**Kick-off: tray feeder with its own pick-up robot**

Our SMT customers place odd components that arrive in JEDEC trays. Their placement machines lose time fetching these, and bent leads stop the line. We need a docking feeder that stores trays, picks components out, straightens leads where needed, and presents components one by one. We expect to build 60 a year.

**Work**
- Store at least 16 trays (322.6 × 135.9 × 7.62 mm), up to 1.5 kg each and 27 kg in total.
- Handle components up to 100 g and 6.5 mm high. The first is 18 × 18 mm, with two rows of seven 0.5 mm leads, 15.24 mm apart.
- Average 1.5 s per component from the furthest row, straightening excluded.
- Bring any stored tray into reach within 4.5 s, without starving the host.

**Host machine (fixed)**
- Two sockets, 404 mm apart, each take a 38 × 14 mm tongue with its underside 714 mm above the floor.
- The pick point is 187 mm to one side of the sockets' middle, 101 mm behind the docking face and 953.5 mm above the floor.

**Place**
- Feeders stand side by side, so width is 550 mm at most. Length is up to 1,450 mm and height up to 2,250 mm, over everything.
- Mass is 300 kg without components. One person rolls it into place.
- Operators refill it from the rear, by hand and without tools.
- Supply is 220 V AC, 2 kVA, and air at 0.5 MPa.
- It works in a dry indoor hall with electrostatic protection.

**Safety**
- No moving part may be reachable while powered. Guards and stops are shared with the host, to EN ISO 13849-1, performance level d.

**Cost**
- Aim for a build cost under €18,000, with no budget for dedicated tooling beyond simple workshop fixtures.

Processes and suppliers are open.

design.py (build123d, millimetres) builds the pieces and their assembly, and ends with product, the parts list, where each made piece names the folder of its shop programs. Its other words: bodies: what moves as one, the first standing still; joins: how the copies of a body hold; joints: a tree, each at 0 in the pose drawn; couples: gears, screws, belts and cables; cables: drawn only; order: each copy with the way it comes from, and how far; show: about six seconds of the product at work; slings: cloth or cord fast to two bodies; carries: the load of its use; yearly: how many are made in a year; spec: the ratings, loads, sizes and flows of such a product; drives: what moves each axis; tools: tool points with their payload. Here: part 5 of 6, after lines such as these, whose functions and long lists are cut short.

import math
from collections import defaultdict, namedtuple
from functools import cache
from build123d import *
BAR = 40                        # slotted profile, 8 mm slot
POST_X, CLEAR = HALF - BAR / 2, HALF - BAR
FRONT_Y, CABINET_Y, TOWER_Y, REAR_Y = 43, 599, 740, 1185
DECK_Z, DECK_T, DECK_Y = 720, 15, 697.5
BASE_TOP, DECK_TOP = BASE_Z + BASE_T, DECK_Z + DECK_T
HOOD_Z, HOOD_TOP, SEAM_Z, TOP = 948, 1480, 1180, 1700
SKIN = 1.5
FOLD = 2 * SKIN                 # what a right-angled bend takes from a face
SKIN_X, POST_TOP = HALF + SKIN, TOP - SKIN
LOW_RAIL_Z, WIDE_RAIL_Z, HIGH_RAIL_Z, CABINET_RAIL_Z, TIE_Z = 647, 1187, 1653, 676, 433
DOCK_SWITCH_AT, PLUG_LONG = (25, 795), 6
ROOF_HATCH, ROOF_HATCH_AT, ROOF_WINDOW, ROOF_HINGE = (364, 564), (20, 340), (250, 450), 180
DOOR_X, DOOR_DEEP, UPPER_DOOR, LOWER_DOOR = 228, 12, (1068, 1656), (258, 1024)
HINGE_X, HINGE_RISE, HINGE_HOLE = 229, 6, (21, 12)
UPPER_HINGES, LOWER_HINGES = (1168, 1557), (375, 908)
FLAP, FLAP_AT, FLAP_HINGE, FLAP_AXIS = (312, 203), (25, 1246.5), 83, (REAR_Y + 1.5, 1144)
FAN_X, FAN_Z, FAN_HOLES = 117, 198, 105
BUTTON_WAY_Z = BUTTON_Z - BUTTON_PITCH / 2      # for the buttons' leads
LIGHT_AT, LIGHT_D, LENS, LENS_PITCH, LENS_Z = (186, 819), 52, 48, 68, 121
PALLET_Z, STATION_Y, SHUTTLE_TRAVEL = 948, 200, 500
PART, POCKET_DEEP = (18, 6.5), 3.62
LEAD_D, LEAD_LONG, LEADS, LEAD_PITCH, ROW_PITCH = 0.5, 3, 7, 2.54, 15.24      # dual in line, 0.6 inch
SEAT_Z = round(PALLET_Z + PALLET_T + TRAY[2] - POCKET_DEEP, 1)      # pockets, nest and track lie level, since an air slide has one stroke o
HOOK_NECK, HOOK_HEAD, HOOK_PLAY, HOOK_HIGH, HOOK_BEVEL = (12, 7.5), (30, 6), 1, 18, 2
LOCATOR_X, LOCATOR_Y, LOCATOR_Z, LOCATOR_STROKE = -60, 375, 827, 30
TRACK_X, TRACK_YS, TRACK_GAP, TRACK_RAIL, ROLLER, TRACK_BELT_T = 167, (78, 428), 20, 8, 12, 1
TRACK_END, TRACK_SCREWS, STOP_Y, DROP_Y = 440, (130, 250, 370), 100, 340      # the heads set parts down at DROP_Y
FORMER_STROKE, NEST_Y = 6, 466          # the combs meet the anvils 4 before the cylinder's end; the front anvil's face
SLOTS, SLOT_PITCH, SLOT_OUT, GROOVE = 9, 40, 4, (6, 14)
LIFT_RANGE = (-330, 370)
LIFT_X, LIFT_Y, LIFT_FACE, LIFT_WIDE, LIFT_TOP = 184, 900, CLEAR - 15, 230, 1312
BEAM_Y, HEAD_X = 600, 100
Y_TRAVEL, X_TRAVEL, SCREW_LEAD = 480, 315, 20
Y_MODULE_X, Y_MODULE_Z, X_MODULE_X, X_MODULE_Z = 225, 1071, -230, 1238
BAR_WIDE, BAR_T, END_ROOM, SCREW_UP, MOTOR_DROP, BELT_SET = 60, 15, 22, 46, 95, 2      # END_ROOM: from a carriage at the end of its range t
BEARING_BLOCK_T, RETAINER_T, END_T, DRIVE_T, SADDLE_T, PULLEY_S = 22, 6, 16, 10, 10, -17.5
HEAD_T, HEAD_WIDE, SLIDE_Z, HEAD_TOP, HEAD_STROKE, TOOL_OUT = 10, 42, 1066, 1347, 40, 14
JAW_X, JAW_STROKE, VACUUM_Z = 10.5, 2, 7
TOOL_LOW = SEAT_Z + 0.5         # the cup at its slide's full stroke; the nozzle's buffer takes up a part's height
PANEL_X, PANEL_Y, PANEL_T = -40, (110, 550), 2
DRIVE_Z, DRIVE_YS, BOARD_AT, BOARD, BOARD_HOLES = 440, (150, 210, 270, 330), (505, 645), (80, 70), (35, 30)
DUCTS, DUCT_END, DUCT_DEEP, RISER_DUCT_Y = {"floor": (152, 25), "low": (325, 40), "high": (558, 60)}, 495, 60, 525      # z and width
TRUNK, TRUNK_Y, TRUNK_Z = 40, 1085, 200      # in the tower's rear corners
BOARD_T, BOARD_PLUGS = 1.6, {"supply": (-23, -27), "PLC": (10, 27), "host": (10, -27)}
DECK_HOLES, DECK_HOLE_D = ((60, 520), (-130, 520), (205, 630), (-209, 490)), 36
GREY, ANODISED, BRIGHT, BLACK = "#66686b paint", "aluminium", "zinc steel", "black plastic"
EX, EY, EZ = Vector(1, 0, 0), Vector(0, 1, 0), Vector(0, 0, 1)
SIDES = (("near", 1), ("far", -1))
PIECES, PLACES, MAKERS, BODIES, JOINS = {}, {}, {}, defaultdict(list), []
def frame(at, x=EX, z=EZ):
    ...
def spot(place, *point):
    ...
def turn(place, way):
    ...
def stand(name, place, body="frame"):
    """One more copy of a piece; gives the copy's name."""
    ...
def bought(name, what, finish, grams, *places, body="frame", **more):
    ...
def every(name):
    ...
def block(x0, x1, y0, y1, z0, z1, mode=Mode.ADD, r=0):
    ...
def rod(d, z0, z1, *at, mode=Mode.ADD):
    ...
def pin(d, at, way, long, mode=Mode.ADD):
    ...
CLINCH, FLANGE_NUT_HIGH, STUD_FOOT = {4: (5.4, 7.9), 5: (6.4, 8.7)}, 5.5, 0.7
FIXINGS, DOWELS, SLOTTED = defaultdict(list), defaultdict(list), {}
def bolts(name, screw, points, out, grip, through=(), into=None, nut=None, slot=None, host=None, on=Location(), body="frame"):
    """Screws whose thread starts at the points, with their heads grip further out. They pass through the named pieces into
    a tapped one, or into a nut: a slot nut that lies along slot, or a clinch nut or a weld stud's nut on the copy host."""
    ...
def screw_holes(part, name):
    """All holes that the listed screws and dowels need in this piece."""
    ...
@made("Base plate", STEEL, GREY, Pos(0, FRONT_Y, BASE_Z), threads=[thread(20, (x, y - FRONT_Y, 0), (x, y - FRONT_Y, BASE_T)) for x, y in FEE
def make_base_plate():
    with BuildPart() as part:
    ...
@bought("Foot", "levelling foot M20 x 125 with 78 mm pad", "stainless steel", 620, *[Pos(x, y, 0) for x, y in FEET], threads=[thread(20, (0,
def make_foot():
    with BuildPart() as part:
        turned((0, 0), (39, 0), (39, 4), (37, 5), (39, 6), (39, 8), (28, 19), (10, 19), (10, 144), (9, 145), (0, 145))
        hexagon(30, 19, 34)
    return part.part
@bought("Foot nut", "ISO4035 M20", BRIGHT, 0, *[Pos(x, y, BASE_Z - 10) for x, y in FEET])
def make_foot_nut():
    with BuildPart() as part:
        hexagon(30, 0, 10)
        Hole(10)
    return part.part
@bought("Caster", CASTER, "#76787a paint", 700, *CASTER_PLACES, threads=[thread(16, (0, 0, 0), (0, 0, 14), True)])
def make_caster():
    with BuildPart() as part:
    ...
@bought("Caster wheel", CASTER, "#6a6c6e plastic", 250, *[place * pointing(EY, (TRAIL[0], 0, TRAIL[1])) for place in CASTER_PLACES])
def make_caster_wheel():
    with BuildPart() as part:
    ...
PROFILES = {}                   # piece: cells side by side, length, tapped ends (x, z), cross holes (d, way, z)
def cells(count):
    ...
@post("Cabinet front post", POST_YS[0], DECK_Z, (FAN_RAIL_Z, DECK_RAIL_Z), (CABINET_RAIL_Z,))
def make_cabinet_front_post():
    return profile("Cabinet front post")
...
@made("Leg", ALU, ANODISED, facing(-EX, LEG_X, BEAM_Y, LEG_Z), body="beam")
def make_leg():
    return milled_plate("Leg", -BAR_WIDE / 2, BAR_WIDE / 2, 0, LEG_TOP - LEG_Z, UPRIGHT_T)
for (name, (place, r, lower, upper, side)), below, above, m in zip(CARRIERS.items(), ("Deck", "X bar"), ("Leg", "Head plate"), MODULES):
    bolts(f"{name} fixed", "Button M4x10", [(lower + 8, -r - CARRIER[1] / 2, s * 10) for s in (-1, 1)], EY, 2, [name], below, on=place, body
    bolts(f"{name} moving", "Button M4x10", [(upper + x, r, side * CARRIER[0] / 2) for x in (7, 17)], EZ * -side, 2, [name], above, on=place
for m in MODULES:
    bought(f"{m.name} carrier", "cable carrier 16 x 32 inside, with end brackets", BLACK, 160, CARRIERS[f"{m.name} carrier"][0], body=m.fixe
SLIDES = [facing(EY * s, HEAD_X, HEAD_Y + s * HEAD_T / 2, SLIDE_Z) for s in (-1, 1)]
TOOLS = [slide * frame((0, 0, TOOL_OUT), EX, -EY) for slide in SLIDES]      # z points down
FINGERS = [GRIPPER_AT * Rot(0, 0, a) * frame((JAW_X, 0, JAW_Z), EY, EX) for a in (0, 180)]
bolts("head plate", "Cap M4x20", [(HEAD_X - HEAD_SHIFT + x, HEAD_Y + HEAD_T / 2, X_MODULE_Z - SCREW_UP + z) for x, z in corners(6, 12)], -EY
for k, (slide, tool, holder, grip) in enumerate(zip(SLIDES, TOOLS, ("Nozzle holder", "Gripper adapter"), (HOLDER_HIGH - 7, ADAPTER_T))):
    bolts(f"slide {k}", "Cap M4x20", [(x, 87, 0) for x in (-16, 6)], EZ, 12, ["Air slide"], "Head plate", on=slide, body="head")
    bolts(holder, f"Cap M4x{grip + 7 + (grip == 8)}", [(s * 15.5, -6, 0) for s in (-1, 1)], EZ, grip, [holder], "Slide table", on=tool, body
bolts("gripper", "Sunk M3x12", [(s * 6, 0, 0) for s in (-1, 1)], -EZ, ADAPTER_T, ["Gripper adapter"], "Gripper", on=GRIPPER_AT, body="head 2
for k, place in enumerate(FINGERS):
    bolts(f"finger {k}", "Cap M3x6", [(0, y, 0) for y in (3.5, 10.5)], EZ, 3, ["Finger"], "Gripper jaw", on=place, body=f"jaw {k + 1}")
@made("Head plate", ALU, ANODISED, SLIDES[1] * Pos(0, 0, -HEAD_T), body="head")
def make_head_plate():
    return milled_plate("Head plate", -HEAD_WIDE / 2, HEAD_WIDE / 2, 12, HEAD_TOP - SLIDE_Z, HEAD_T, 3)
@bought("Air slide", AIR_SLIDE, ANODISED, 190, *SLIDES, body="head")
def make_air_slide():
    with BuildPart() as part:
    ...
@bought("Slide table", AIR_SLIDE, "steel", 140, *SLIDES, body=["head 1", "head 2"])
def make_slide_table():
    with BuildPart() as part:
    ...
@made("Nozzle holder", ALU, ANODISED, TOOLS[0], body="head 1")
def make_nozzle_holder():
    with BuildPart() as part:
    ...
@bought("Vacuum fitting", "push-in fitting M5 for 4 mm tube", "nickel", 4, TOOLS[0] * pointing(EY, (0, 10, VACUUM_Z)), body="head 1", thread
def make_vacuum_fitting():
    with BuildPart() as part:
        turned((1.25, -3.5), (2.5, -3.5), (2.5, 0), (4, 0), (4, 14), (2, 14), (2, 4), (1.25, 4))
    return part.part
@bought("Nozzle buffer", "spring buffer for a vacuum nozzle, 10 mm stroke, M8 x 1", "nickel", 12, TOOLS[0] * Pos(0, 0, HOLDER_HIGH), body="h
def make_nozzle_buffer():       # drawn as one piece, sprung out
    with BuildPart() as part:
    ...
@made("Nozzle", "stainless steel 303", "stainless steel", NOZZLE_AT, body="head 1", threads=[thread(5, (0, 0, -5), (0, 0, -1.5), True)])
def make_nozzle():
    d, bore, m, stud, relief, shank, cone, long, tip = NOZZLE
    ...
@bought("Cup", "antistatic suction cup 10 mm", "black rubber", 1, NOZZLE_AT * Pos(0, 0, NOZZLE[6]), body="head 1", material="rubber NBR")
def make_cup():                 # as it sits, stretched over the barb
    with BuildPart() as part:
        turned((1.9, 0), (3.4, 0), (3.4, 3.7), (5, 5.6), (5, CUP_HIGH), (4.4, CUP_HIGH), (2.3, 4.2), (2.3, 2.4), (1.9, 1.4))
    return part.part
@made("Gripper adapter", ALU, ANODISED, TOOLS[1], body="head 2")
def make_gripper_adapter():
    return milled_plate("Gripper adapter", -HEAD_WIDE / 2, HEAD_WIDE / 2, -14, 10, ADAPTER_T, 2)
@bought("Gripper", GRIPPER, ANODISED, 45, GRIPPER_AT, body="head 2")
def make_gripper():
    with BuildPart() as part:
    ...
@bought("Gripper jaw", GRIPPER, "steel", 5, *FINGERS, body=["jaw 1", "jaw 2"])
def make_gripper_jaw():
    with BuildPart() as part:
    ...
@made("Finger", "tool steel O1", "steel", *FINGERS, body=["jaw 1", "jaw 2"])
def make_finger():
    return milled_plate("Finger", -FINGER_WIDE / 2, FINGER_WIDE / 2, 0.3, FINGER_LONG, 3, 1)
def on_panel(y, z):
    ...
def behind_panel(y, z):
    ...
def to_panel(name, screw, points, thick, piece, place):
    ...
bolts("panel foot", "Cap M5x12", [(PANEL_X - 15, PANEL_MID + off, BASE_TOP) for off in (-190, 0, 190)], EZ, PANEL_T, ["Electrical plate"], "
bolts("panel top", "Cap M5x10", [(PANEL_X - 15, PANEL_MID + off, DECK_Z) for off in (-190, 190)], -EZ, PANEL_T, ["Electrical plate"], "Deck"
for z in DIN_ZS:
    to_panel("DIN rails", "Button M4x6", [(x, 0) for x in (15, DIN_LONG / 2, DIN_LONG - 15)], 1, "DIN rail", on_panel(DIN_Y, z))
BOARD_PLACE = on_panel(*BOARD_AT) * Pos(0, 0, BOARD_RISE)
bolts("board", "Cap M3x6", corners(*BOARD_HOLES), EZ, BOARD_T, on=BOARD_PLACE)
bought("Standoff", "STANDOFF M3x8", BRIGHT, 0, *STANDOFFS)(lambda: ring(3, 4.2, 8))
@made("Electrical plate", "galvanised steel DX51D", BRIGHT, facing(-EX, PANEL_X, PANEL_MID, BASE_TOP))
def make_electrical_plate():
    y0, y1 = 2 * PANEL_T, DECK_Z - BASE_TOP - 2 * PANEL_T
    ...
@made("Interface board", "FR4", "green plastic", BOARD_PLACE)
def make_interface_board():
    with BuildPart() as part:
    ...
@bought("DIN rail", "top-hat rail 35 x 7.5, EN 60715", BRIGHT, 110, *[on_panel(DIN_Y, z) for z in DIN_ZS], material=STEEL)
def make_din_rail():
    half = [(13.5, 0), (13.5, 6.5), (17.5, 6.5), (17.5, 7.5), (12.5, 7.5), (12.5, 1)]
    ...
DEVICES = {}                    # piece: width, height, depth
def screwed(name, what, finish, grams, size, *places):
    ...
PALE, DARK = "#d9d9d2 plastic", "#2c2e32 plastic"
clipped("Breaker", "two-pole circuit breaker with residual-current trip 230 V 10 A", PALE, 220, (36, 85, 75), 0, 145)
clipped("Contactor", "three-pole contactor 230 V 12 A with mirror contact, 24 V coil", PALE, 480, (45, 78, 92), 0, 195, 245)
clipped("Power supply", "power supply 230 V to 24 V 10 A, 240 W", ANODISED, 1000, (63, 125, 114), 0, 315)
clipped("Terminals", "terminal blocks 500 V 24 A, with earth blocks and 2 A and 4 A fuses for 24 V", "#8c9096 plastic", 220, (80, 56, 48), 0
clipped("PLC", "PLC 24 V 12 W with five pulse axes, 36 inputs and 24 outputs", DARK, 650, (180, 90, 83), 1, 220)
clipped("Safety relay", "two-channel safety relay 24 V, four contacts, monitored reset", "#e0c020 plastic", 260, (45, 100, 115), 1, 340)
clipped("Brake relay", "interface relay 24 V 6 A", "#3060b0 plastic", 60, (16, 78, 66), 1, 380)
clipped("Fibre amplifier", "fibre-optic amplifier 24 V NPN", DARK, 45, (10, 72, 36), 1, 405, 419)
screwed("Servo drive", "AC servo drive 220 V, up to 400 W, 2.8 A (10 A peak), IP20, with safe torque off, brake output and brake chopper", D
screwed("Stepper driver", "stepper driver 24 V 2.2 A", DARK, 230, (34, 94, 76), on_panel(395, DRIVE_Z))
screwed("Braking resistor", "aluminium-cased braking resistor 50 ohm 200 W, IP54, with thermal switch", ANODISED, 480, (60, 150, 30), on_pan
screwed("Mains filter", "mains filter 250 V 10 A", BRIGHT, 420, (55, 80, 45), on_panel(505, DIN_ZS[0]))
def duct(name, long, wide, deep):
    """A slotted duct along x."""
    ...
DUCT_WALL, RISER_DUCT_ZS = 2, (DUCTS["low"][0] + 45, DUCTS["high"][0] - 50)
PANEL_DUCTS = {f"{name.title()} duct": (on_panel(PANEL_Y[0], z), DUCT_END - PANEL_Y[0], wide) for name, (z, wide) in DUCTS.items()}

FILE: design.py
PANEL_DUCTS["Riser duct"] = (on_panel(RISER_DUCT_Y, RISER_DUCT_ZS[0]) * Rot(0, 0, 90), RISER_DUCT_ZS[1] - RISER_DUCT_ZS[0], DUCTS["low"][1])
for name, (place, long, wide) in PANEL_DUCTS.items():
    to_panel("ducts", "Button M4x8", [(x, 0) for x in (30, long - 30)], DUCT_WALL, name, place)
    bought(name, f"slotted wiring duct {wide} x {DUCT_DEEP} with lid, {long} long", "#8c9096 plastic", round(long * (wide + DUCT_DEEP) / 200), place, material="PVC")(
        lambda name=name, long=long, wide=wide: duct(name, long, wide, DUCT_DEEP))
# Trunking leads the cables along the base plate and up both rear corners of the tower, clear of the magazine
TRUNK_X, FLOOR_TRUNK_X, TRUNK_HIGH, FLOOR_TRUNK_YS = CLEAR - TRUNK / 2, CLEAR - TRUNK, HIGH_RAIL_Z + 15 - TRUNK_Z, (CABINET_Y + 90, TRUNK_Y - 45)
UPRIGHT_TRUNKS = [frame((s * CLEAR, TRUNK_Y, TRUNK_Z), EZ, EX * -s) for _, s in SIDES]
FLOOR_TRUNKS = [frame((s * FLOOR_TRUNK_X, FLOOR_TRUNK_YS[0], BASE_TOP), EY, EZ) for _, s in SIDES]
for (side, _), upright, floor in zip(SIDES, UPRIGHT_TRUNKS, FLOOR_TRUNKS):
    bolts(f"{side} trunking", "Button M4x12", [(z - TRUNK_Z, 0, 0) for z in (LOW_RAIL_Z, WIDE_RAIL_Z + BAR / 2, HIGH_RAIL_Z)], EZ, DUCT_WALL, ["Tower trunking"], nut="Slot nut", slot=EY, on=upright)
    bolts("floor trunking", "Button M4x8", [(x, 0, 0) for x in (40, 230)], EZ, DUCT_WALL, ["Floor trunking"], "Base plate", on=floor)
for name, places, long in (("Tower trunking", UPRIGHT_TRUNKS, TRUNK_HIGH), ("Floor trunking", FLOOR_TRUNKS, FLOOR_TRUNK_YS[1] - FLOOR_TRUNK_YS[0])):
    bought(name, f"slotted wiring duct {TRUNK} x {TRUNK} with lid, {long} long", "#8c9096 plastic", round(long * TRUNK / 100), *places, material="PVC")(lambda name=name, long=long: duct(name, long, TRUNK, TRUNK))
# The air side is behind the plate, with its screws in the gaps between the devices in front
VALVES, VALVE_PITCH, VALVE_AT, AIR_AT, MANIFOLD_HALF = 6, 16, (360, DRIVE_Z), (455, 280), 67
to_panel("valves", "Cap M4x30", [(s * 60, 0) for s in (-1, 1)], 22, "Valve manifold", behind_panel(*VALVE_AT))
to_panel("air unit", "Button M4x8", [(s * 28, 16) for s in (-1, 1)], 2, "Air unit", behind_panel(*AIR_AT))
screwed("Ejector", "vacuum ejector with filter and vacuum switch, 24 V, 0.5 MPa", PALE, 120, (16, 60, 70), behind_panel(180, DRIVE_Z))


# ---- Earth: every lead has a screw or stud of its own, on bare metal. The fixed panels are earthed through their screws, where the paint is
# masked and the slot nuts' teeth cut the anodising. Each hatch that lifts off has a lead, with a push-on plug, to its frame.

@bought("Earth lug", "toothed ring terminal M4 for the protective earth", "brass", 2)
def make_earth_lug():
    with BuildPart() as part:
        rod(10, 0, 1)
        Hole(2.15)
        block(-18, -4, -2.5, 2.5, 0, 1)
        block(-18, -9, -2.5, 2.5, 1, 5)
    return part.part


def earth_screw(name, into, place, body="frame"):
    bolts(name, "Cap M4x10", [(0, 0, 0)], EZ, 1, into=into, on=place, body=body)
    return stand("Earth lug", place, body)


def earth_stud(host, place, angle, body="frame"):
    place = place * Pos(0, 0, STUD_FOOT) * Rot(0, 0, angle)
    bolts(f"{host} earth", "Weld M4x10", [(0, 0, 1)], -EZ, 1 + STUD_FOOT, nut="Flange nut", host=host, on=place, body=body)
    return stand("Earth lug", place, body)


EARTH_XS, EARTH_Y = [-76 + 16 * k for k in range(5)], REAR_Y - 145      # for terminals, inlet, connector strip, lower and upper door
BASE_LUGS = [earth_screw("earth", "Base plate", Pos(x, EARTH_Y, BASE_TOP) * Rot(0, 0, -90 if k else 90)) for k, x in enumerate(EARTH_XS)]
DECK_LUG, STRIP_LUG = earth_screw("deck earth", "Deck", overhead(118, 480, DECK_Z) * Rot(0, 0, 90)), earth_stud("Connector strip-1", at_rear(EARTH_XS[2], 200, SKIN), 90)
BEAM_LUG = earth_screw("beam earth", "Drive plate", frame((X_MODULE_X - DRIVE_T / 2, BEAM_Y + 31, X_MODULE_Z + 7), EZ, EY), "beam")
LOWER_LUG, UPPER_LUG = (earth_stud(f"{name}-1", at_rear(160, zs[1] - 170, SKIN), -90, name.lower()) for name, zs in (("Lower door", LOWER_DOOR), ("Upper door", UPPER_DOOR)))
HATCH_LUGS = [{host: earth_stud(host, place * Pos(edge - math.copysign(off, edge), -90, inset), 90) for host, off, inset in ((hatch, 27, SKIN), (hatch.replace("-", " frame-"), 0, FOLD))}
              for (hatch, place, *_), edge in zip(HATCHES, REAR_EDGES)]


@bought("Valve manifold", "manifold of five closed-centre 5/3 solenoid valves and one 3/2, 24 V 0.4 W, with speed controllers and silencers, 0.5 MPa", ANODISED, 650, behind_panel(*VALVE_AT))
def make_valve_manifold():
    with BuildPart() as part:
        block(-MANIFOLD_HALF, MANIFOLD_HALF, -25, 25, 0, 22)
        for x in ((k - (VALVES - 1) / 2) * VALVE_PITCH for k in range(VALVES)):
            block(x - 7.5, x + 7.5, -55, 25, 22, 48, r=1)
            rod(9, 48, 58, (x, -6), (x, 12))
        screw_holes(part, "Valve manifold")
    return part.part


@bought("Air unit", "filter-regulator with shut-off valve, gauge and low-air switch, 0.5 MPa", "#c8ccd0 paint", 480, behind_panel(*AIR_AT))
def make_air_unit():
    with BuildPart() as part:
        block(-36, 36, -10, 24, 0, 2, r=2)
        block(-12, 12, -10, 10, 2, 14)
        block(-20, 20, -18, 18, 14, 54, r=3)
        pin(34, (0, -18, 34), -EY, 75)
        pin(28, (0, 18, 34), EY, 45)
        pin(13, (-34, 0, 34), EX, 68)
        rod(32, 54, 72)
        screw_holes(part, "Air unit")
    return part.part


# ======================================================================== Order of assembly

def put(what, way=EZ, travel=60, **more):
    return {"put": [what] if isinstance(what, str) else list(what), "from": [round(v, 6) for v in way], "travel": travel, **more}


def led(what, *moves):
    return {"put": [what] if isinstance(what, str) else list(what), "path": [[round(v, 6) for v in move] for move in moves]}


def wound(what):
    return {"put": [what], "in_place": "wound"}


def built(name, way, travel, *steps):
    return [{"group": name, "steps": flat(steps)}, put(f"@{name}", way, travel)]


def guided(name, moves, *steps):
    return [{"group": name, "steps": flat(steps)}, led(f"@{name}", *moves)]


def flat(steps):
    return [s for step in steps for s in ([step] if isinstance(step, dict) else flat(step))]


def by_way(fixings):
    ways = defaultdict(list)
    for f in fixings:
        ways[tuple(round(v, 3) + 0 for v in f.out)].append(f)
    return ways.items()


def nuts(*names, kinds=("Clinch nut",)):
    return [put([f.nut_copy for f in some], -Vector(way), 8) for name in names for way, some in by_way(f for f in FIXINGS[name] if f.nut in kinds)]


def screws(*names, only=slice(None), away=()):
    """away: the further moves of screws that are driven inside the machine."""
    steps = []
    for way, some in (group for name in names for group in by_way(FIXINGS[name][only])):
        batch, travel = [f.screw_copy for f in some], max(f.long for f in some) + 2 + 10 * (some[0].kind == "Set")
        steps.append(led(batch, Vector(way) * travel, *away) if away else put(batch, way, travel))
    return steps


def pins(name):
    return put([copy for copy, *_ in DOWELS[name]], DOWELS[name][0][4], 25)


def studs(inward, *names):
    return put([f.screw_copy for name in names for f in FIXINGS[name]], inward, 12)


def on_studs(name, copy, inward):
    return [put(copy, inward, 15), nuts(name, kinds=("Flange nut",))]


def studded(name, copy, inward):
    return [studs(inward, name), on_studs(name, copy, inward)]


def frame_steps():
    """Slot nuts and rails slide down the posts, the lowest first. A wide rail counts by its upper slot, and follows the rails whose key holes it covers."""
    slot_nuts, steps = [f for group in FIXINGS.values() for f in group if f.nut == "Slot nut"], []
    for name, (count, long, _, access) in PROFILES.items():
        for copy, place in zip(every(name), PLACES[name]):
            own = [(f, p) for f in slot_nuts for p in [spot(place.inverse(), f.at)] if abs(p.X) < count * BAR / 2 + 0.1 and abs(p.Y) < BAR / 2 + 0.1 and 1 < p.Z < long - 1]
            if access:
                steps += [(f.at.Z, put(f.nut_copy, EZ, long - p.Z + 20)) for f, p in own]
            else:
                way, z = turn(place, EZ), place.position.Z
                top = DECK_Z if spot(place, 0, 0, long).Y < TOWER_Y - 1 else POST_TOP
                steps.append((z + cells(count)[-1] + count - 1, built(copy, EZ, top - z + 60, put(copy), [put(f.nut_copy, way, long - p.Z + 20) for f, p in sorted(own, key=lambda n: n[1].Z)], screws(f"{copy} False", f"{copy} True"))))
    return [step for _, step in sorted(steps, key=lambda s: s[0])]


def switch_steps(name, sensors, flag, out):
    return [put(sensors, out, 30), screws(f"{name} sensors"), put(flag, turn(PLACES["Flag"][int(flag[-1]) - 1], EY), 40), screws(f"{name} flag")]

def module_steps(k):
    m, parts = MODULES[k], MODULE_PARTS[MODULES[k].name]
    n, c, along, up = m.name, k + 1, turn(m.on, EX), turn(m.on, EZ)
    return [put(f"{n} bar-1"), pins(f"{n} rail"), pins(f"{n} end"), put(f"{n} rail-1", up), screws(f"{n} rail"), put(parts["blocks"], along, bar_long(m)),
            built(f"{n} fixed bearing", up, 80, put(f"Bearing block-{c}"), pins(f"{n} bearing block"), [put(rings, along, 30) for rings in parts["pair"]], put(f"Retainer-{c}", along, 20), screws(f"{n} retainer", f"{n} near buffers")),
            screws(f"{n} bearing block"), screws("Y bearing bolts") * (n == "Y"), put(f"{n} nut housing-1", up, 80),
            screws("X housing") * (n == "X"), put([f"{n} screw-1", f"Ball nut-{c}"], along, bar_long(m) + 60), screws(f"{n} nut"), put(f"Lock nut-{c}", -along, 40),
            put(parts["floating"], along, 80), put(f"Clip-{c}", -turn(m.on, EY), 15), [built("Y end", along, 80, put("Y end plate-1"), screws("Y far buffers")), screws("Y end")] * (n == "Y"),
            switch_steps(n, *parts["switches"], turn(m.on, EY) * m.side)]


def motor_steps(k):
    n, c, along = MODULES[k].name, k + 1, turn(MODULES[k].on, EX)
    return [built(f"{n} drive", -along, 140, put(f"Drive plate-{c}"), put([f"{n} motor-1", f"{n} motor rotor-1"], along, 40), screws(f"{n} motor"), put(f"Motor pulley-{c}", -along, 25), screws(f"{n} motor pulley")),
            screws(f"{n} drive plate"), put(f"Screw pulley-{c}", -along, 20), screws(f"{n} screw pulley"), wound(f"Motor belt-{c}")]


def guarded(name, inward):
    return studded(name, GUARDS[name][0], inward)


def hatch_steps(k, panel, inward, *welded):
    """All welding comes before the latches."""
    hatch, pair = HATCHES[k][0], (2 * k + 1, 2 * k + 2)
    fitted = {**{name: copy for name, (copy, _) in GUARDS.items() if name.startswith(hatch)}, **{f"{host} earth": lug for host, lug in HATCH_LUGS[k].items()}}
    return [put(panel), put(hatch.replace("-", " frame-"), inward, 20), put(hatch, -inward, 20), put(hatch.replace("-", " lip-"), inward, 30), studs(inward, *fitted, *welded),
            put([f"Latch-{n}" for n in pair], inward, 30), [on_studs(name, copy, inward) for name, copy in fitted.items()]]


def hung(name, numbers, way):
    return [[put([f"Hinge-{n}", f"Hinge leaf-{n}"], way, 30) for n in numbers], screws(f"{name} leaves")]


def loaded(k):
    return [put(f"Pallet-{k + 1}"), put(f"Tray holder-{k + 1}", EZ, 20), [put(f"Tray-{2 * k + n}", EZ, 20) for n in (2, 1)], put([f"Tray stop-{2 * k + n}" for n in (1, 2)], EZ, 20)]


def side_steps(k):
    (side, s), c = SIDES[k], k + 1
    out, wall, cover = EX * s, f"{side.title()} hood side", f"{side.title()} cover"
    return [[[put(f"{panel}-{c}", out), screws(f"{panel} {side}")] for panel in ("Lower panel", "Upper panel", "Filler")],
            built(f"{side} cabinet wall", out, 60, hatch_steps(k, f"Surround-{c}", -out)), screws(f"Surround {side}"),
            built(f"{side} hood wall", out, 80, hatch_steps(2 + k, f"{wall}-1", -out, f"Hood hatch-{c} pane"), on_studs(f"Hood hatch-{c} pane", f"Hood pane-{c}", -out),
                  put([f"Hatch magnet-{2 * k + n}" for n in (1, 2)], -out, 20), screws(f"Hood hatch-{c} magnets"),
                  nuts(f"{side} sill"), built(f"{side} cover", -EZ, 30, put(f"{cover}-1"), guarded("dock guard", -out)) if s > 0 else put(f"{cover}-1", -EZ, 30), screws(f"{side} sill")),
            screws(cover, wall)]


CONTROLS = [name for name in DEVICES if name != "Ejector"]
ORDER = flat([
    put("Base plate-1"), put([copy for name, (*_, access) in PROFILES.items() if access for copy in every(name)]), screws("posts"),
    [built(f"foot {k}", -EZ, 40, put(f"Foot-{k}"), put(f"Foot nut-{k}", EZ, 45)) for k in range(1, 5)], [put([f"Caster-{k}", f"Caster wheel-{k}"], -EZ, 20) for k in range(1, 5)],
    frame_steps(), put(every("Floor trunking")), screws("floor trunking", away=[(0, 0, 60)]),
    [[put(f"Tower trunking-{k}", EX * -s, 30), screws(f"{side} trunking", away=[(-60 * s, 0, 0)])] for k, (side, s) in enumerate(SIDES, 1)],
    built("elevator", EZ, POST_TOP - BASE_TOP + 20, put("Lift plate-1"), pins("Lift rail"), pins("motor mount"), [put([f"Lift rail-{k + 1}", f"Lift block-{2 * k + 1}", f"Lift block-{2 * k + 2}"], -EX) for k in (0, 1)], screws("Lift rail"),
          built("head bearing", -EX, 80, put("Head bearing block-1"), [put(rings, EZ, 30) for rings in LIFT_BEARINGS[:2]], put("Lift retainer-1"), screws("lift retainer", "head buffers")), screws("head block"), pins("Head bearing block"),
          guided("lift screw", [(0, 0, -85), (-120, 0, 0)], put(["Lift screw-1", "Lift nut-1"]), put("Lift nut housing-1", EZ, 640), screws("lift nut"), put(LIFT_BEARINGS[2], -EZ, 20), put("Lift clip-1", -EX, 25)),
          put("Lift lock nut-1", EZ, 50),
          guided("foot bearing", [(0, 0, -45), (-80, 0, 0)], put("Foot bearing block-1"), screws("foot buffers")), screws("foot block"), pins("Foot bearing block"),
          put("Coupling-1", EZ, 50), put("Motor mount-1"), screws("motor mount"), put(["Lift motor-1", "Lift motor rotor-1"]), screws("Lift motor", "coupling"), put(LIFT_SENSORS, EY, 30), screws("lift sensors")),
    screws("lift plate", away=[(-100, 0, 0), (0, 450, 0)]), screws("lift foot"), put(every("Lift spacer"), -EX, 100), put(LIFT_FLAG, -EX, 60), screws("lift flag"),
    guided("lift", [(-25, 0, 0), (0, 0, 1100)], put("Carriage-1"), put(every("Gusset"), -EX), screws("gussets"), put("Platform-1"), screws("platform", "platform edge"), pins("magazine")),
    screws("carriage", "lift housing", away=[(-275, 0, 0), (0, 450, 0)]),
    guided("magazine", [(0, 0, 330), (0, 520, 0)], put("Magazine floor-1"), put(["Near magazine side-1", "Far magazine side-1"]), screws("magazine floor")), screws("magazine"),
    guided("lid", [(0, 0, 20), (0, 500, 0)], put("Magazine lid-1"), put(every("Bow handle")[1:]), screws("lid grips")), screws("magazine lid"),
    built("gate", EY, 60, put("Gate-1"), put(every("Pallet magnet"), -EY, 10)), screws("gate"), [built(f"pallet {k + 1}", -EY, 720, loaded(k)) for k in range(SLOTS) if k != SLOT_OUT],
    built("controls", EZ, 620, put("Electrical plate-1"), nuts("DIN rails", "ducts", *DEVICES, "valves", "air unit"), put(every("Standoff"), -EX, 12), put(every("DIN rail"), EX), screws("DIN rails"),
          put([f"{name}-1" for name in PANEL_DUCTS], EX), screws("ducts", away=[(80, 0, 0)]), [[put(every(name), EX), screws(name)] for name in CONTROLS],
          put("Interface board-1", EX), screws("board"), put(["Valve manifold-1", "Air unit-1", "Ejector-1"], -EX), screws("valves", "air unit", "Ejector", away=[(-80, 0, 0)])), screws("panel foot"),
    put("Front panel-1", -EY), put("Fan strip-1", -EY), screws("Front panel near", "Front panel far", "Fan strip near", "Fan strip far", away=[(0, 60, 0), (0, 0, 650)]),
    led(every("Fan"), (0, 37.5, 0), (0, 0, 650)), screws("fans"), led([f.nut_copy for f in FIXINGS["fans"]], (0, 20, 0), (0, 0, 650)),
    built("connectors", EY, 130, put("Connector strip-1"), put("Switch recess-1", -EY, 20), studded("Connector strip-1 earth", STRIP_LUG, -EY), put("Main switch-1", -EY, 25), screws("isolator"), put("Mains inlet-1", -EY, 20), screws("inlet"),
          put(["Air inlet-1", "Host socket-1"], EY, 30), put(every("Panel nut")[-2:], -EY, 30)), screws("Connector strip near", "Connector strip far", away=[(0, -45, 0), (0, 0, 200), (0, 120, 0)]),
    led(BASE_LUGS, (0, 0, 200), (0, 150, 0)), screws("earth", away=[(0, 0, 200), (0, 150, 0)]),
    built("station", EZ, 1000, put("Deck-1"), put(every("Grommet")), put(DECK_LUG, -EZ, 20), screws("deck earth"), pins("risers"),
          built("shuttle wall", EZ, 40, put("Near upright-1"), pins("Near upright"), put(["Shuttle rail-1", "Block-1"], EX), screws("Shuttle rail", "root buffers"), put(every("Shuttle sensor"), -EX, 40), put("Near spacer-1", EX), screws("Near spacer"),
                put(["Gearbox-1", "Gearbox sun-1", "Gearbox output-1"], -EX), screws("gearbox"), put(["Shuttle motor-1", "Shuttle motor rotor-1"], -EX), screws("Shuttle motor"), screws("gearbox sun", away=[(0, 0, -15)]),
                put("Shuttle pulley-1", EX), screws("shuttle pulley"), put("Tensioner-1", EX), screws("tensioner"), put(["Idler stud-1", "Idler-1"], EX)),
          built("far wall", EZ, 40, put("Far upright-1"), pins("Far upright"), put(["Support rail-1", "Block-2"], -EX), screws("Support rail"), put("Far spacer-1", -EX), screws("Far spacer"),
                put("Buffer bracket-1", EX), screws("buffer bracket", "front buffer")),
          screws("uprights"), put("Front bracket-1"), screws("front bracket"),
          built("locator", EZ, 160, put("Spreader-1"), put(["Locator cylinder-1", "Locator table-1"]), screws("locator"), put("Locator pad-1"), screws("pad"), put(every("Locating pin")), put("Pallet sensor-2", EY), screws("eye 1")),
          screws("Near spreader", "Far spreader"),
          wound("Shuttle belt-1"), put("Shuttle plate-1", EX), screws("shuttle plate"), put("Belt jaw-1", EX), put("Belt clamp-1", EX), screws("belt clamp"),
          put("Shuttle arm-1"), screws("shuttle arm"), put("Hook-1"), screws("hook"), put(["Near guide-1", "Far guide-1"]), screws("guides"),
          built("track", EZ, 80, put("Outer track rail-1"), put(["Stepper-1", "Stepper rotor-1"], EX), screws("stepper"), put("Drive roller-1", -EX), screws("roller"), put("Roller pin-1", -EX), put("Tail roller-1", -EX),
                put("Track bed-1", -EX), wound("Track belt-1"), put("Inner track rail-1", -EX), put("End stop-1"), screws("end stop"), put(every("Fibre sensor"), EX, 20)), screws("track"),
          built("former", EZ, 80, put("Former body-1"), put(["Former cylinder-1", "Former rod-1"], EY), screws("former cylinder"), put("Nest-1"), screws("nest"), put("Forming jaw-1"), screws("jaw")), screws("former"),
          put(every("Riser")), screws("risers"), put("Leg-1", -EX), screws("leg"), put("Lower strip-1", EY), screws("lower strip"),
          built("bridge", EZ, 150, put("Bridge-1"), put("Upper strip-1", EY), screws("strip foot"), put("Pallet sensor-1", -EY), screws("eye 0")), screws("bridge")),
    screws("deck", "panel top"), [built(f"{side} bracket", EZ, 60, put(f"Cover bracket-{k}"), nuts(f"{side.title()} cover")) for k, (side, _) in enumerate(SIDES, 1)], screws("near bracket", "far bracket"),
    built("pallet out", EZ, 100, loaded(SLOT_OUT), put(every("Component"), EZ, 20)),
    built("Y module", EZ, 700, module_steps(0), motor_steps(0), put("Jog knob-1", -EY, 25), screws("jog knob"),
          built("beam foot", EZ, 40, put("X end plate-1"), pins("X foot"), put("Saddle-1", -EZ), screws("X foot")), screws("Y housing", "X far buffers")), screws("Y bar"),
    guided("X module", [(-20, 0, 0), (0, 0, 600)], module_steps(1),
          built("heads", -EY, 140, put("Head plate-1"), [[put([f"Air slide-{k + 1}", f"Slide table-{k + 1}"], EY * s), screws(f"slide {k}")] for k, s in enumerate((-1, 1))],
                put("Nozzle holder-1", -EZ), screws("Nozzle holder"), put("Vacuum fitting-1", -EY), put("Nozzle buffer-1", -EZ), put("Nozzle-1", -EZ), put("Cup-1", -EZ),
                built("gripper", -EZ, 40, put("Gripper adapter-1"), put(["Gripper-1", *every("Gripper jaw")], -EZ), screws("gripper"), put(every("Finger"), -EZ), screws("finger 0", "finger 1")), screws("Gripper adapter")),
          screws("head plate")),
    screws("leg top"), screws("X end"), motor_steps(1), put(BEAM_LUG, EY, 15), screws("beam earth"),
    put("Y carrier-1", -EX), screws("Y carrier fixed", "Y carrier moving"), put("X carrier-1", EY), screws("X carrier fixed", "X carrier moving"),
    put(["Near dock plate-1", "Far dock plate-1"], -EY), screws("dock plates"),
    [built(f"dock {k + 1}", -EY, 40, put(f"Dock block-{k + 1}"), put(f"Dock tongue-{k + 1}", -EY), screws("tongues", only=slice(2 * k, 2 * k + 2))) for k in (0, 1)], screws("dock blocks"),
    side_steps(0), side_steps(1),
    built("hood roof", EZ, 760, put("Hood roof-1"), nuts("near eaves", "far eaves", "upper strip", "Roof hatch hinges"), put("Roof hatch frame-1", -EZ), guarded("roof guard", -EZ),
          built("roof hatch", EZ, 40, put("Roof hatch-1"), nuts("Roof hatch leaves"), studs(-EZ, "Roof hatch-1 pane", "roof magnet"), on_studs("Roof hatch-1 pane", "Roof pane-1", -EZ),
                on_studs("roof magnet", GUARDS["roof magnet"][0], -EZ), hung("Roof hatch", (5, 6), EZ)), screws("Roof hatch hinges")),
    screws("near eaves", "far eaves", "upper strip"), put("Tower front-1", EZ, 260), screws("tower front"),
    built("tower roof", EZ, 40, put("Tower roof-1"), nuts("light"), put(["Light base-1", "Yellow lens-1", "Red lens-1", "Green lens-1", *every("Light ring")]), screws("light")), screws("tower roof"),
    put(every("Door catch"), EX, 40), screws("catches"),
    built("upper door", EY, 80, put("Upper door-1"), nuts("Upper door leaves"), put("Flap stop-1", -EY), [put([f"Flap hinge-{n}", f"Flap hinge leaf-{n}"], -EY) for n in (1, 2)],
          studs(-EY, "flap guard", "Upper door-1 earth"), on_studs("flap guard", GUARDS["flap guard"][0], -EY), on_studs("Upper door-1 earth", UPPER_LUG, -EY),
          built("flap", EY, 60, put("Flap-1"), guarded("flap magnet", -EY)), screws("flap"),
          put("Flap knob-1", EY), screws("knob"), put("Screen-1", -EY), screws("screen"), put("Door pull-1", EY), hung("Upper door", (1, 2), EY)), screws("Upper door hinges"),
    built("lower door", EY, 80, put("Lower door-1"), nuts("Lower door leaves"), studded("Lower door-1 earth", LOWER_LUG, -EY), studded("Lower door-1 pane", "Door pane-1", -EY), put("Door pull-2", EY), hung("Lower door", (3, 4), EY)), screws("Lower door hinges"),
    put("Lead grommet-1", EY, 45),
    built("button box", EY, 60, put("Button box-1"), put("Box cheek-1", EX), put("Box cheek-2", -EX), put([f"{name} button-1" for name in ("Stop", "Green", "Red", "Yellow", "Blue")], EY, 35), put(every("Panel nut")[:-2], -EY, 60)),
    screws("button box"), put(every("Push handle"), EY), screws("handles"),
    built("pull bar", EY, 40, put("Pull bar-1"), put("Bow handle-1", EY), screws("pull grip"), put("Pull bar block-1", EZ), put("Pull bar block-2", -EZ), screws("pull bar upper", "pull bar lower")), screws("pull bar"),
])

# ======================================================================== Axes


def joint(name, kind, on, moves, at, axis, limits=None, **more):
    return {"name": name, "type": kind, "on": on, "moves": moves, "at": list(at), "axis": [round(v, 6) for v in axis], **({"range": list(limits)} if limits else {}), **more}


def spindle(name, on, place):
    return joint(name, "hinge", on, name, place.position, turn(place, EZ))


def drive(name, motor, moving, rated, peak, speed, **more):
    return {"joint": name, "by": [motor, moving], "rated": round(rated, 2), "peak": round(peak, 2), "speed": speed, **more}


def thrust(newton_metres, lead, efficiency):
    return 2000 * math.pi * newton_metres * efficiency / lead


def piston(bore):
    return 0.5 * math.pi * bore ** 2 / 4


X_RANGE = (-X_MODULE.now, X_TRAVEL - X_MODULE.now)

JOINTS = [
    joint("elevator", "slide", "frame", "lift", (LIFT_FACE, LIFT_YS[0], SPACER_Z), EZ, LIFT_RANGE), spindle("lift screw", "frame", on_lift(HEAD_TOP_Z)),
    joint("shuttle", "slide", "frame", "shuttle", PLACES["Block"][0].position, EY, (0, SHUTTLE_TRAVEL)),
    joint("pallet", "slide", "shuttle", "pallet", PALLETS[SLOT_OUT].position, EZ, (0, HOOK_HIGH), lifts_off=True, comes_out=True),
    spindle("shuttle pulley", "frame", SHUTTLE_PULLEY), spindle("shuttle rotor", "frame", GEARBOX), spindle("idler", "frame", IDLER),
    joint("locator", "slide", "frame", "locator", LOCATOR.position, EZ, (0, LOCATOR_STROKE)),
    joint("gantry y", "slide", "frame", "beam", MODULE_PARTS["Y"]["guide"], EY, (-Y_TRAVEL, 0)), spindle("Y screw", "frame", axial(Y_MODULE, 0)), spindle("Y rotor", "frame", axial(Y_MODULE, 0, SCREW_UP - MOTOR_DROP)),
    joint("gantry x", "slide", "beam", "head", MODULE_PARTS["X"]["guide"], EX, X_RANGE), spindle("X screw", "beam", axial(X_MODULE, 0)), spindle("X rotor", "beam", axial(X_MODULE, 0, SCREW_UP - MOTOR_DROP)),
    *[joint(f"head {k + 1}", "slide", "head", f"head {k + 1}", spot(slide, 0, 45, 20), -EZ, (0, HEAD_STROKE)) for k, slide in enumerate(SLIDES)],
    *[joint(f"jaw {k + 1}", "slide", "head 2", f"jaw {k + 1}", place.position, -turn(place, EZ), (0, JAW_STROKE)) for k, place in enumerate(FINGERS)],
    joint("former", "slide", "frame", "former", FORMER_CYLINDER.position, -EY, (0, FORMER_STROKE)),
    spindle("track", "frame", DRIVE_ROLLER), spindle("tail roller", "frame", TAIL_ROLLER),
    *[joint(name, "hinge", "frame", name, (HINGE_X, REAR_Y + HINGE_RISE, zs[0]), -EZ, (0, HINGE_OPEN), holds_by=[f"Hinge-{n}", f"Hinge leaf-{n}"]) for name, zs, n in (("upper door", UPPER_HINGES, 1), ("lower door", LOWER_HINGES, 3))],
    joint("flap", "hinge", "upper door", "flap", (FLAP_AT[0], *FLAP_AXIS), -EX, (0, 90), holds_by=["Flap hinge-1", "Flap hinge leaf-1"]),
    joint("roof hatch", "hinge", "frame", "roof hatch", (ROOF_AXIS_X, ROOF_HATCH_AT[1], HOOD_TOP + HINGE_RISE), -EY, (0, HINGE_OPEN), holds_by=["Hinge-5", "Hinge leaf-5"]),
]
COUPLES = [
    {"follows": "lift screw", "drive": "elevator", "ratio": -360 / 10, "between": ["Lift screw-1", "Lift nut-1"], "unit": True},
    {"follows": "shuttle pulley", "drive": "shuttle", "ratio": -360 / 100, "between": ["Shuttle pulley-1", "Belt clamp-1"], "belt": "Shuttle belt-1"},
    {"follows": "idler", "drive": "shuttle pulley", "between": ["Idler-1", "Shuttle pulley-1"], "belt": "Shuttle belt-1"},
    {"follows": "shuttle rotor", "drive": "shuttle pulley", "ratio": 5, "between": ["Gearbox sun-1", "Gearbox output-1"], "unit": True},
    *[couple for c, (n, sense) in enumerate((("Y", 1), ("X", -1)), 1) for couple in (
        {"follows": f"{n} screw", "drive": f"gantry {n.lower()}", "ratio": sense * 360 / SCREW_LEAD, "between": [f"{n} screw-1", f"Ball nut-{c}"], "unit": True},
        {"follows": f"{n} rotor", "drive": f"{n} screw", "between": [f"Motor pulley-{c}", f"Screw pulley-{c}"], "belt": f"Motor belt-{c}"})],
    {"follows": "tail roller", "drive": "track", "between": ["Tail roller-1", "Drive roller-1"], "belt": "Track belt-1"},
]
DRIVES = [                      # a servo gives three times its rated torque for a moment
    *[drive(name, f"{motor} motor-1", f"{motor} motor rotor-1", thrust(torque, lead, share), thrust(3 * torque, lead, share), speed, brake=motor == "Lift") for name, motor, torque, lead, share, speed in (
        ("elevator", "Lift", 1.27, 10, 0.9, 300), ("shuttle", "Shuttle", 0.32, 100 / 5, 0.9, 500), ("gantry y", "Y", 1.27, SCREW_LEAD, 0.85, 1000), ("gantry x", "X", 0.64, SCREW_LEAD, 0.85, 800))],
    *[drive(f"head {k}", f"Air slide-{k}", f"Slide table-{k}", piston(12), piston(12), 300) for k in (1, 2)],
    *[drive(f"jaw {k}", "Gripper-1", f"Gripper jaw-{k}", 11, 11, 20) for k in (1, 2)],
    drive("locator", "Locator cylinder-1", "Locator table-1", piston(16), piston(16), 200), drive("former", "Former cylinder-1", "Former rod-1", piston(20), piston(20), 40),
    drive("track", "Stepper-1", "Stepper rotor-1", 0.4, 0.5, 1200),
]


def over(tool, x, y):
    """The gantry's values that bring a tool over a place."""
    at = TOOLS[tool].position
    return {"gantry x": round(x - at.X, 1), "gantry y": round(y - at.Y, 1)}


def pocket(k):
    return tuple(PARTS[k].position)[:2]


def fingers(jaws):
    return [({"head 2": HEAD_STROKE}, 0.15), ({"jaw 1": jaws, "jaw 2": jaws}, 0.1), ({"head 2": 0}, 0.15)]


NOZZLE_DIP, NEST_HOME = [({"head 1": HEAD_STROKE + TOOL_LOW - SEAT_Z - PART[1]}, 0.15), ({"head 1": 0}, 0.15)], NEST_Y + (LEAD_D + ROW_PITCH) / 2
SHOW = [{"move": move, "seconds": seconds} for move, seconds in (
    ({"locator": LOCATOR_STROKE, **over(0, *pocket(4))}, 0.6), *NOZZLE_DIP, (over(1, *pocket(2)), 0.3), *fingers(JAW_X - PART[0] / 2),
    (over(0, TRACK_X, NEST_HOME + FORMER_STROKE / 2), 0.45), *NOZZLE_DIP, ({"former": FORMER_STROKE, **over(0, TRACK_X, NEST_HOME)}, 0.2), ({"former": 0}, 0.2), *NOZZLE_DIP,
    (over(0, TRACK_X, DROP_Y), 0.3), *NOZZLE_DIP, ({"track": 360, **over(1, TRACK_X, DROP_Y)}, 0.3), *fingers(0),
    ({"gantry x": 0, "gantry y": 0, "locator": 0, "track": 1800, "elevator": LIFT_RANGE[1]}, 1.3), ({"elevator": 0}, 1.3), ({"shuttle": SHUTTLE_TRAVEL}, 1), ({"shuttle": 0}, 1))]

# ======================================================================== Cables and air tubes
# Mains, 220 V 10 A: inlet, main switch, breaker, filter; from there to the 24 V supply, and through both contactors in series to the four
#   servo drives (3 x 1.5 mm2). The earth core goes from the inlet to its screw on the base plate. From there leads go to the connector strip,
#   both doors and the earth blocks, and from those to the deck and the beam. Each servo motor is earthed by the fourth core of its cable.
# 24 V 10 A, from the supply over the fuses in the terminals (2 x 1 mm2): PLC 0.5 A, safety relay 0.2 A, interface board 0.1 A, screen 0.4 A,
#   two fans 0.3 A, the ejector's valve; and through the third poles of both contactors the stepper driver, 2 A, the brake relay, 0.3 A,
#   and the five cylinders' valves, 0.1 A.
# Servo drives 1 to 4: elevator 400 W, gantry y 400 W, gantry x 200 W, shuttle 100 W. Each has a motor cable (4 x 0.75 mm2, 10 A peak),
#   an encoder cable, and a cable to the PLC for pulses, ready and alarm. An axis's two limit sensors go to its drive's inhibit inputs.
#   Drive 1's own brake output works the brake relay, so the elevator's brake is open only while its motor holds. Its chopper feeds the
#   braking resistor, which takes the 145 W that a full magazine returns on its way down. The stepper driver turns the track.
# Safety relay, in series on two channels: the stop button, both door catches, the guard switches of all five hatches and the flap, the dock
#   switch, and through the host socket the host's guard and stop button. The docking end is open, and closed by the host that it is docked to.
#   Two contacts take the torque off all drives at once and drop both contactors, whose mirror contacts are fed back; two stop the host.
#   The brake closes, the valves go to their closed centres, which stops the cylinders where they are, and the nozzle keeps its part.
#   The blue button resets the relay.
# Host socket: 8 pins for the handshake, which passes the interface board; 4 for the host's safety contacts, 4 for the feeder's; 1 screen.
# PLC inputs: three home sensors, two shuttle sensors, two pallet sensors, two fibre amplifiers, the reed switches of four cylinders, vacuum
#   switch, low-air switch, three buttons, the drives' ready and alarm, the safety relay's state. Outputs: eleven solenoids, signal light.
# Air, 0.5 MPa: inlet, air unit, manifold; valves 1 to 5 work the two slides, the gripper, the locator and the former, valve 6 the ejector.
# Cables lie in the plate's ducts, the trunking and the carriers. Between these they are tied into looms; the ties aren't drawn

CABLES, TAKEN = [], defaultdict(int)
MAINS, MOTOR, ENCODER, SUPPLY, SIGNAL, LEAD = (7, "black rubber"), (6, "orange plastic"), (5, "black plastic"), (4, "red plastic"), (4, "grey plastic"), (3, "black rubber")
WIRE, FIBRE, EARTH_CORE, TUBE, AIR_MAIN = (1.3, "#203880 plastic"), (2.2, "black plastic"), (3.5, "green-yellow plastic"), (4, "blue plastic"), (8, "blue plastic")
LANE_PITCH, DUCT_FRONT, BEND_ROOM = {"floor": 7, "low": 7, "high": 5}, PANEL_X + DUCT_DEEP, 22
PLENUM_Y, UNDER_DECK, OVER_DECK = CABINET_Y + 25, DECK_Z - 60, DECK_TOP + 27


def to(**coordinates):
    return coordinates


def cable(kind, *steps):
    """A step is a point, a change of coordinates, the body that carries what follows, or the radius of the next bends (0: three diameters)."""
    (d, finish), body, radius, points = kind, "frame", 0, []
    for step in steps:
        if isinstance(step, str):
            body = step
        elif isinstance(step, (int, float)):
            radius = step
        else:
            at = Vector(*map(step.get, "xyz", points[-1][1])) if isinstance(step, dict) else Vector(step)
            points += [(body, at, radius or 3.1 * d)] * (not points or (at - points[-1][1]).length > 0.01)
    ways = [(b[1] - a[1]).normalized() for a, b in zip(points, points[1:])]
    through = [(*points[0][:2], ways[0])]
    rooms = [(b[1] - a[1]).length / (1 if a is points[0] or b is points[-1] else 2) for a, b in zip(points, points[1:])]
    for (body, at, r), u, v, *room in zip(points[1:], ways, ways[1:], rooms, rooms[1:]):
        reach = r * math.tan(math.radians(u.get_angle(v)) / 2)
        reach = reach if r > 3.1 * d else min(reach, *room)
        through += [stop for stop in ((body, at - u * reach, u), (body, at + v * reach, v))[reach < 0.1:] if (stop[1] - through[-1][1]).length > 0.1]
    through.append((*points[-1][:2], ways[-1]))
    CABLES.append({"d": d, "finish": finish, "through": [[body, [round(c, 2) for c in at], [round(c, 3) for c in way]] for body, at, way in through]})


def take(bundle):
    TAKEN[bundle] += 1
    return TAKEN[bundle] - 1


def terminal(name, row, copy=1):
    """The next free terminal in a device's upper (1) or lower (-1) row."""
    (wide, high, deep), count = DEVICES[name], max(DEVICES[name][0] // 8, 1)
    return spot(PLACES[name][copy - 1], (2 * (take((name, copy, row)) % count) + 1 - count) * wide / 2 / count, row * 0.39 * high, deep - 12)


def board_terminal(name):
    return spot(BOARD_PLACE, *BOARD_PLUGS[name], BOARD_T)


def before(terminal):
    return to(x=max(terminal.X, DUCT_FRONT + BEND_ROOM) + BEND_ROOM)


def lane(start, name):
    """From a terminal into the next free place of a duct."""
    (z, wide), pitch = DUCTS[name], LANE_PITCH[name]
    rows = (wide - 2 * DUCT_WALL) // pitch
    layer, row = divmod(take(name), rows)
    return [start, before(start), to(z=z + (row - (rows - 1) / 2) * pitch), to(x=PANEL_X + 8 + layer * pitch)]


def link(kind, a, b, name=None):
    """A cable between two terminals in the cabinet: along a duct, and up the riser if need be; or straight across to a neighbour."""
    climbs = name == "low" and b.Z > DRIVE_Z
    if climbs:
        off = 5.5 * (take("riser") % 6 - 2.5)
        cable(kind, *lane(a, name), to(y=RISER_DUCT_Y + off), to(z=DUCTS["high"][0] + off), to(y=b.Y), before(b), to(z=b.Z), b)
    elif name and abs(a.Y - b.Y) > 7 * kind[0]:
        cable(kind, *lane(a, name), to(y=b.Y), before(b), to(z=b.Z), b)
    else:
        cable(kind, a, to(x=max(a.X, b.X, DUCT_FRONT) + 3.5 * kind[0]), to(y=b.Y, z=b.Z), b)


def bunch(name, pitch=5):
    """The next place in a round bundle."""
    k = take(name)
    return Vector(0.56 * pitch * math.sqrt(k + 0.5), 0).rotate(Axis.Z, 137.5 * k)


def up_through(hole):
    """From a duct's end up through one of the deck's grommets."""
    x, y, _ = Vector(*DECK_HOLES[hole]) + bunch(hole)
    return [to(y=y), to(x=x), to(z=UNDER_DECK)]


def along_floor(s):
    """From a duct's end down to the floor, and through the near (1) or far (-1) trunking on it. Gives the way, and its foot in the corner."""
    dx, dy, _ = bunch(("corner", s), 6)
    way = [to(y=PLENUM_Y + 20 + dy), to(z=BASE_TOP + TRUNK / 2 - dy), to(x=s * FLOOR_TRUNK_X + dx), to(y=FLOOR_TRUNK_YS[1] + 5)]
    return way, to(x=s * TRUNK_X + dx, y=TRUNK_Y + dy)


def leave(s, z):
    return [to(z=z), to(x=s * (CLEAR - TRUNK - 28))]


def to_tower(s, z):
    """Up the trunking in a rear corner, and out of it at that height."""
    way, foot = along_floor(s)
    return [*way, foot, *leave(s, z)]


def over_hinge(body, top):
    """From the near trunking in a slack bow to a door, close by its hinges, and round to run down it."""
    off = 6 * take(body)
    return [to(x=115 - off, y=REAR_Y - 65, z=top - 170), body, to(x=212 - off, y=REAR_Y - 28, z=top - 55), to(z=top - 20 - off)]


def lug_end(copy):
    return spot(PLACES["Earth lug"][every("Earth lug").index(copy)], -18, 0, 3)


def plugs(name, size, long):
    """A servo's power and encoder plugs."""
    return [spot(PLACES[name][0], 0, size / 2 + 12, z - long) for z in (39, 11)]


def servo_ends(copy):
    return [(MOTOR, lane(terminal("Servo drive", -1, copy), "low")), (ENCODER, lane(terminal("Servo drive", 1, copy), "high"))]


def plc_input():
    return lane(terminal("PLC", -1), "high")


def chain():
    return lane(terminal("Safety relay", -1), "high")


def guard_plug(name, way):
    """Where the lead leaves a guard switch's angled plug."""
    return spot(GUARDS[name][1], 0, 0, 11 + PLUG_LONG / 2) + way * 4


def sensor_input(copy):
    return plc_input() if copy % 3 == 1 else lane(terminal("Servo drive", 1, copy // 3 + 1), "high")


def sensor_lead(copy):
    return spot(PLACES["Slot sensor"][copy], 0, 3.2, -13)


def valve(k, port):
    return spot(PLACES["Valve manifold"][0], (k - (VALVES - 1) / 2) * VALVE_PITCH, (-6, 12)[port], 58)


HINGE_DROP = 290                # under a door's top, where its leads leave the trunking

# ---- Mains and 24 V
link(MAINS, terminal("Mains filter", -1), terminal("Power supply", -1), "floor")
SWITCH_BACK, INLET_BACK = spot(RECESS_FLOOR, 0, -18, -45), spot(PLACES["Mains inlet"][0], 0, 0, 30)
cable(MAINS, INLET_BACK, to(y=SWITCH_BACK.Y - 30), to(x=SWITCH_BACK.X - 15, z=SWITCH_BACK.Z), to(y=SWITCH_BACK.Y))
cable(MAINS, *lane(terminal("Breaker", -1), "floor"), to(y=SWITCH_BACK.Y - 120), to(x=SWITCH_BACK.X + 20, y=SWITCH_BACK.Y - 30, z=SWITCH_BACK.Z), to(y=SWITCH_BACK.Y))
STAR = [*map(lug_end, BASE_LUGS)]
cable(EARTH_CORE, INLET_BACK - EZ * 7, to(y=INLET_BACK.Y - 20), to(x=STAR[1].X, y=STAR[1].Y + 20, z=STAR[1].Z), STAR[1])
cable(EARTH_CORE, *lane(terminal("Terminals", -1), "floor"), to(y=STAR[0].Y - 140), to(x=STAR[0].X, y=STAR[0].Y - 30, z=STAR[0].Z), STAR[0])
cable(EARTH_CORE, lug_end(STRIP_LUG), to(z=STAR[2].Z), STAR[2])
for k, (body, zs, lug) in enumerate((("lower door", LOWER_DOOR, LOWER_LUG), ("upper door", UPPER_DOOR, UPPER_LUG))):
    end = lug_end(lug)
    cable(EARTH_CORE, STAR[3 + k], to(y=TRUNK_Y + 15), to(x=TRUNK_X + 13 - 26 * k), *leave(1, zs[1] - HINGE_DROP), *over_hinge(body, zs[1]), to(x=end.X), to(z=end.Z + 60), to(y=end.Y, z=end.Z + 25), end)
for start, end in (map(lug_end, lugs.values()) for lugs in HATCH_LUGS):
    cable(EARTH_CORE, start, to(z=start.Z - 70), to(x=end.X, y=end.Y), end)
end = lug_end(DECK_LUG)
cable(EARTH_CORE, terminal("Terminals", 1), to(x=end.X), to(z=end.Z), end)
link(MAINS, terminal("Breaker", 1), terminal("Mains filter", 1), "low")
link(MAINS, terminal("Mains filter", -1), terminal("Contactor", 1, 1), "low")
link(MAINS, terminal("Contactor", -1, 1), terminal("Contactor", -1, 2))
link(MAINS, terminal("Contactor", 1, 2), terminal("Servo drive", -1, 1))
for k in range(1, 4):
    link(MAINS, terminal("Servo drive", -1, k), terminal("Servo drive", -1, k + 1))
link(MOTOR, terminal("Servo drive", -1, 1), terminal("Braking resistor", -1), "low")
link(SUPPLY, terminal("Power supply", 1), terminal("Terminals", 1), "low")
link(SUPPLY, terminal("Terminals", 1), terminal("Contactor", 1, 1), "low")
link(SUPPLY, terminal("Contactor", -1, 1), terminal("Contactor", -1, 2))
for end in (terminal("Stepper driver", -1), terminal("Brake relay", -1), terminal("PLC", -1)):
    link(SUPPLY, terminal("Contactor", 1, 2), end, "low")
for end in (terminal("PLC", -1), terminal("Safety relay", -1), board_terminal("supply")):
    link(SUPPLY, terminal("Terminals", 1), end, "low")
for place in FANS:
    cable(LEAD, *lane(terminal("Terminals", -1), "floor"), to(y=PANEL_Y[0] - 14), to(x=place.position.X + 40, z=FAN_Z + 56), spot(place, -40, 56, 25))

# ---- Control wiring in the cabinet
for k in range(1, 5):
    link(SIGNAL, terminal("PLC", -1), terminal("Servo drive", 1, k), "high")
    link(LEAD, terminal("Safety relay", -1), terminal("Servo drive", 1, k), "high")      # torque off
link(LEAD, terminal("Servo drive", 1, 1), terminal("Brake relay", -1), "high")
for end in (terminal("Stepper driver", 1), board_terminal("PLC")):
    link(SIGNAL, terminal("PLC", -1), end, "high")
for name, copy in (("Safety relay", 1), ("Fibre amplifier", 1), ("Fibre amplifier", 2)):
    link(LEAD, terminal("PLC", -1), terminal(name, -1, copy), "high")
for k in (1, 2):
    link(SIGNAL, terminal("Contactor", 1, k), terminal("Safety relay", -1), "low")      # coil and mirror contact
AIR_UNIT = PLACES["Air unit"][0]
for kind, end in ((SIGNAL, spot(PLACES["Valve manifold"][0], 0, -45, 48)), (LEAD, terminal("Ejector", -1)), (LEAD, spot(AIR_UNIT, 0, 0, 72))):
    cable(kind, *lane(terminal("PLC", -1), "high"), to(y=PLENUM_Y - 40 + 4 * take("edge")), to(x=-135 - 4 * TAKEN["edge"], z=end.Z), to(y=end.Y), end)

# ---- Tower and doors
for (kind, start), end in zip(servo_ends(1), plugs("Lift motor", 60, 150)):
    cable(kind, *start, *to_tower(1, end.Z), to(y=end.Y + 80), to(x=end.X, y=end.Y + 25), end)
cable(LEAD, *lane(terminal("Brake relay", -1), "high"), *to_tower(1, end.Z - 34), to(y=end.Y + 80), to(x=end.X + 6, y=end.Y + 25), to(y=end.Y))
for k, end in enumerate(map(sensor_lead, range(3))):
    cable(LEAD, *sensor_input(k), *to_tower(1, end.Z), to(y=end.Y + 25), to(x=end.X - 6), to(y=end.Y + 3.3))
cable(SIGNAL, *lane(terminal("PLC", -1), "high"), *to_tower(1, TOP - 90), to(x=LIGHT_AT[0] - 24, y=TRUNK_Y - 60), to(x=LIGHT_AT[0], y=LIGHT_AT[1]), to(z=TOP))
for k, (kind, start) in enumerate(((SIGNAL, lane(terminal("PLC", -1), "high")), (SUPPLY, lane(terminal("Terminals", 1), "low")))):
    end = spot(PLACES["Screen"][0], *SCREEN_PLUGS[k]) - EY * PLUG_LONG
    cable(kind, *start, *to_tower(1, UPPER_DOOR[1] - HINGE_DROP), *over_hinge("upper door", UPPER_DOOR[1]), to(x=174 - 6 * k), to(z=end.Z), to(x=125, y=end.Y - 20), to(x=end.X), end)
end = guard_plug("flap guard", EZ)
cable(LEAD, *chain(), *to_tower(1, UPPER_DOOR[1] - HINGE_DROP), *over_hinge("upper door", UPPER_DOOR[1]), to(x=end.X), to(z=end.Z + 60), to(y=end.Y, z=end.Z + 20), end)
for place, sources in zip(BUTTONS, (["Safety relay"] * 4, *[["PLC", "Terminals"]] * 3, ["Safety relay"] * 2)):
    for n, source in enumerate(sources):
        side, (dx, dz, _) = 3 * (n - (len(sources) - 1) / 2), bunch("buttons", 1.4)
        cable(WIRE, *lane(terminal(source, 1), "low" if source == "Terminals" else "high"), *to_tower(-1, BUTTON_WAY_Z + dz), to(y=TRUNK_Y + TRUNK + dx), to(x=dx - POST_X), to(y=REAR_Y + 10),
              to(x=side - POST_X, z=place.position.Z), to(y=BOX_FACE - 30))
for end in (spot(place, -14 - PLUG_LONG, 0, 14) for place in PLACES["Door catch"]):
    cable(LEAD, *chain(), *to_tower(-1, end.Z), to(y=TRUNK_Y + TRUNK), to(x=end.X), end)
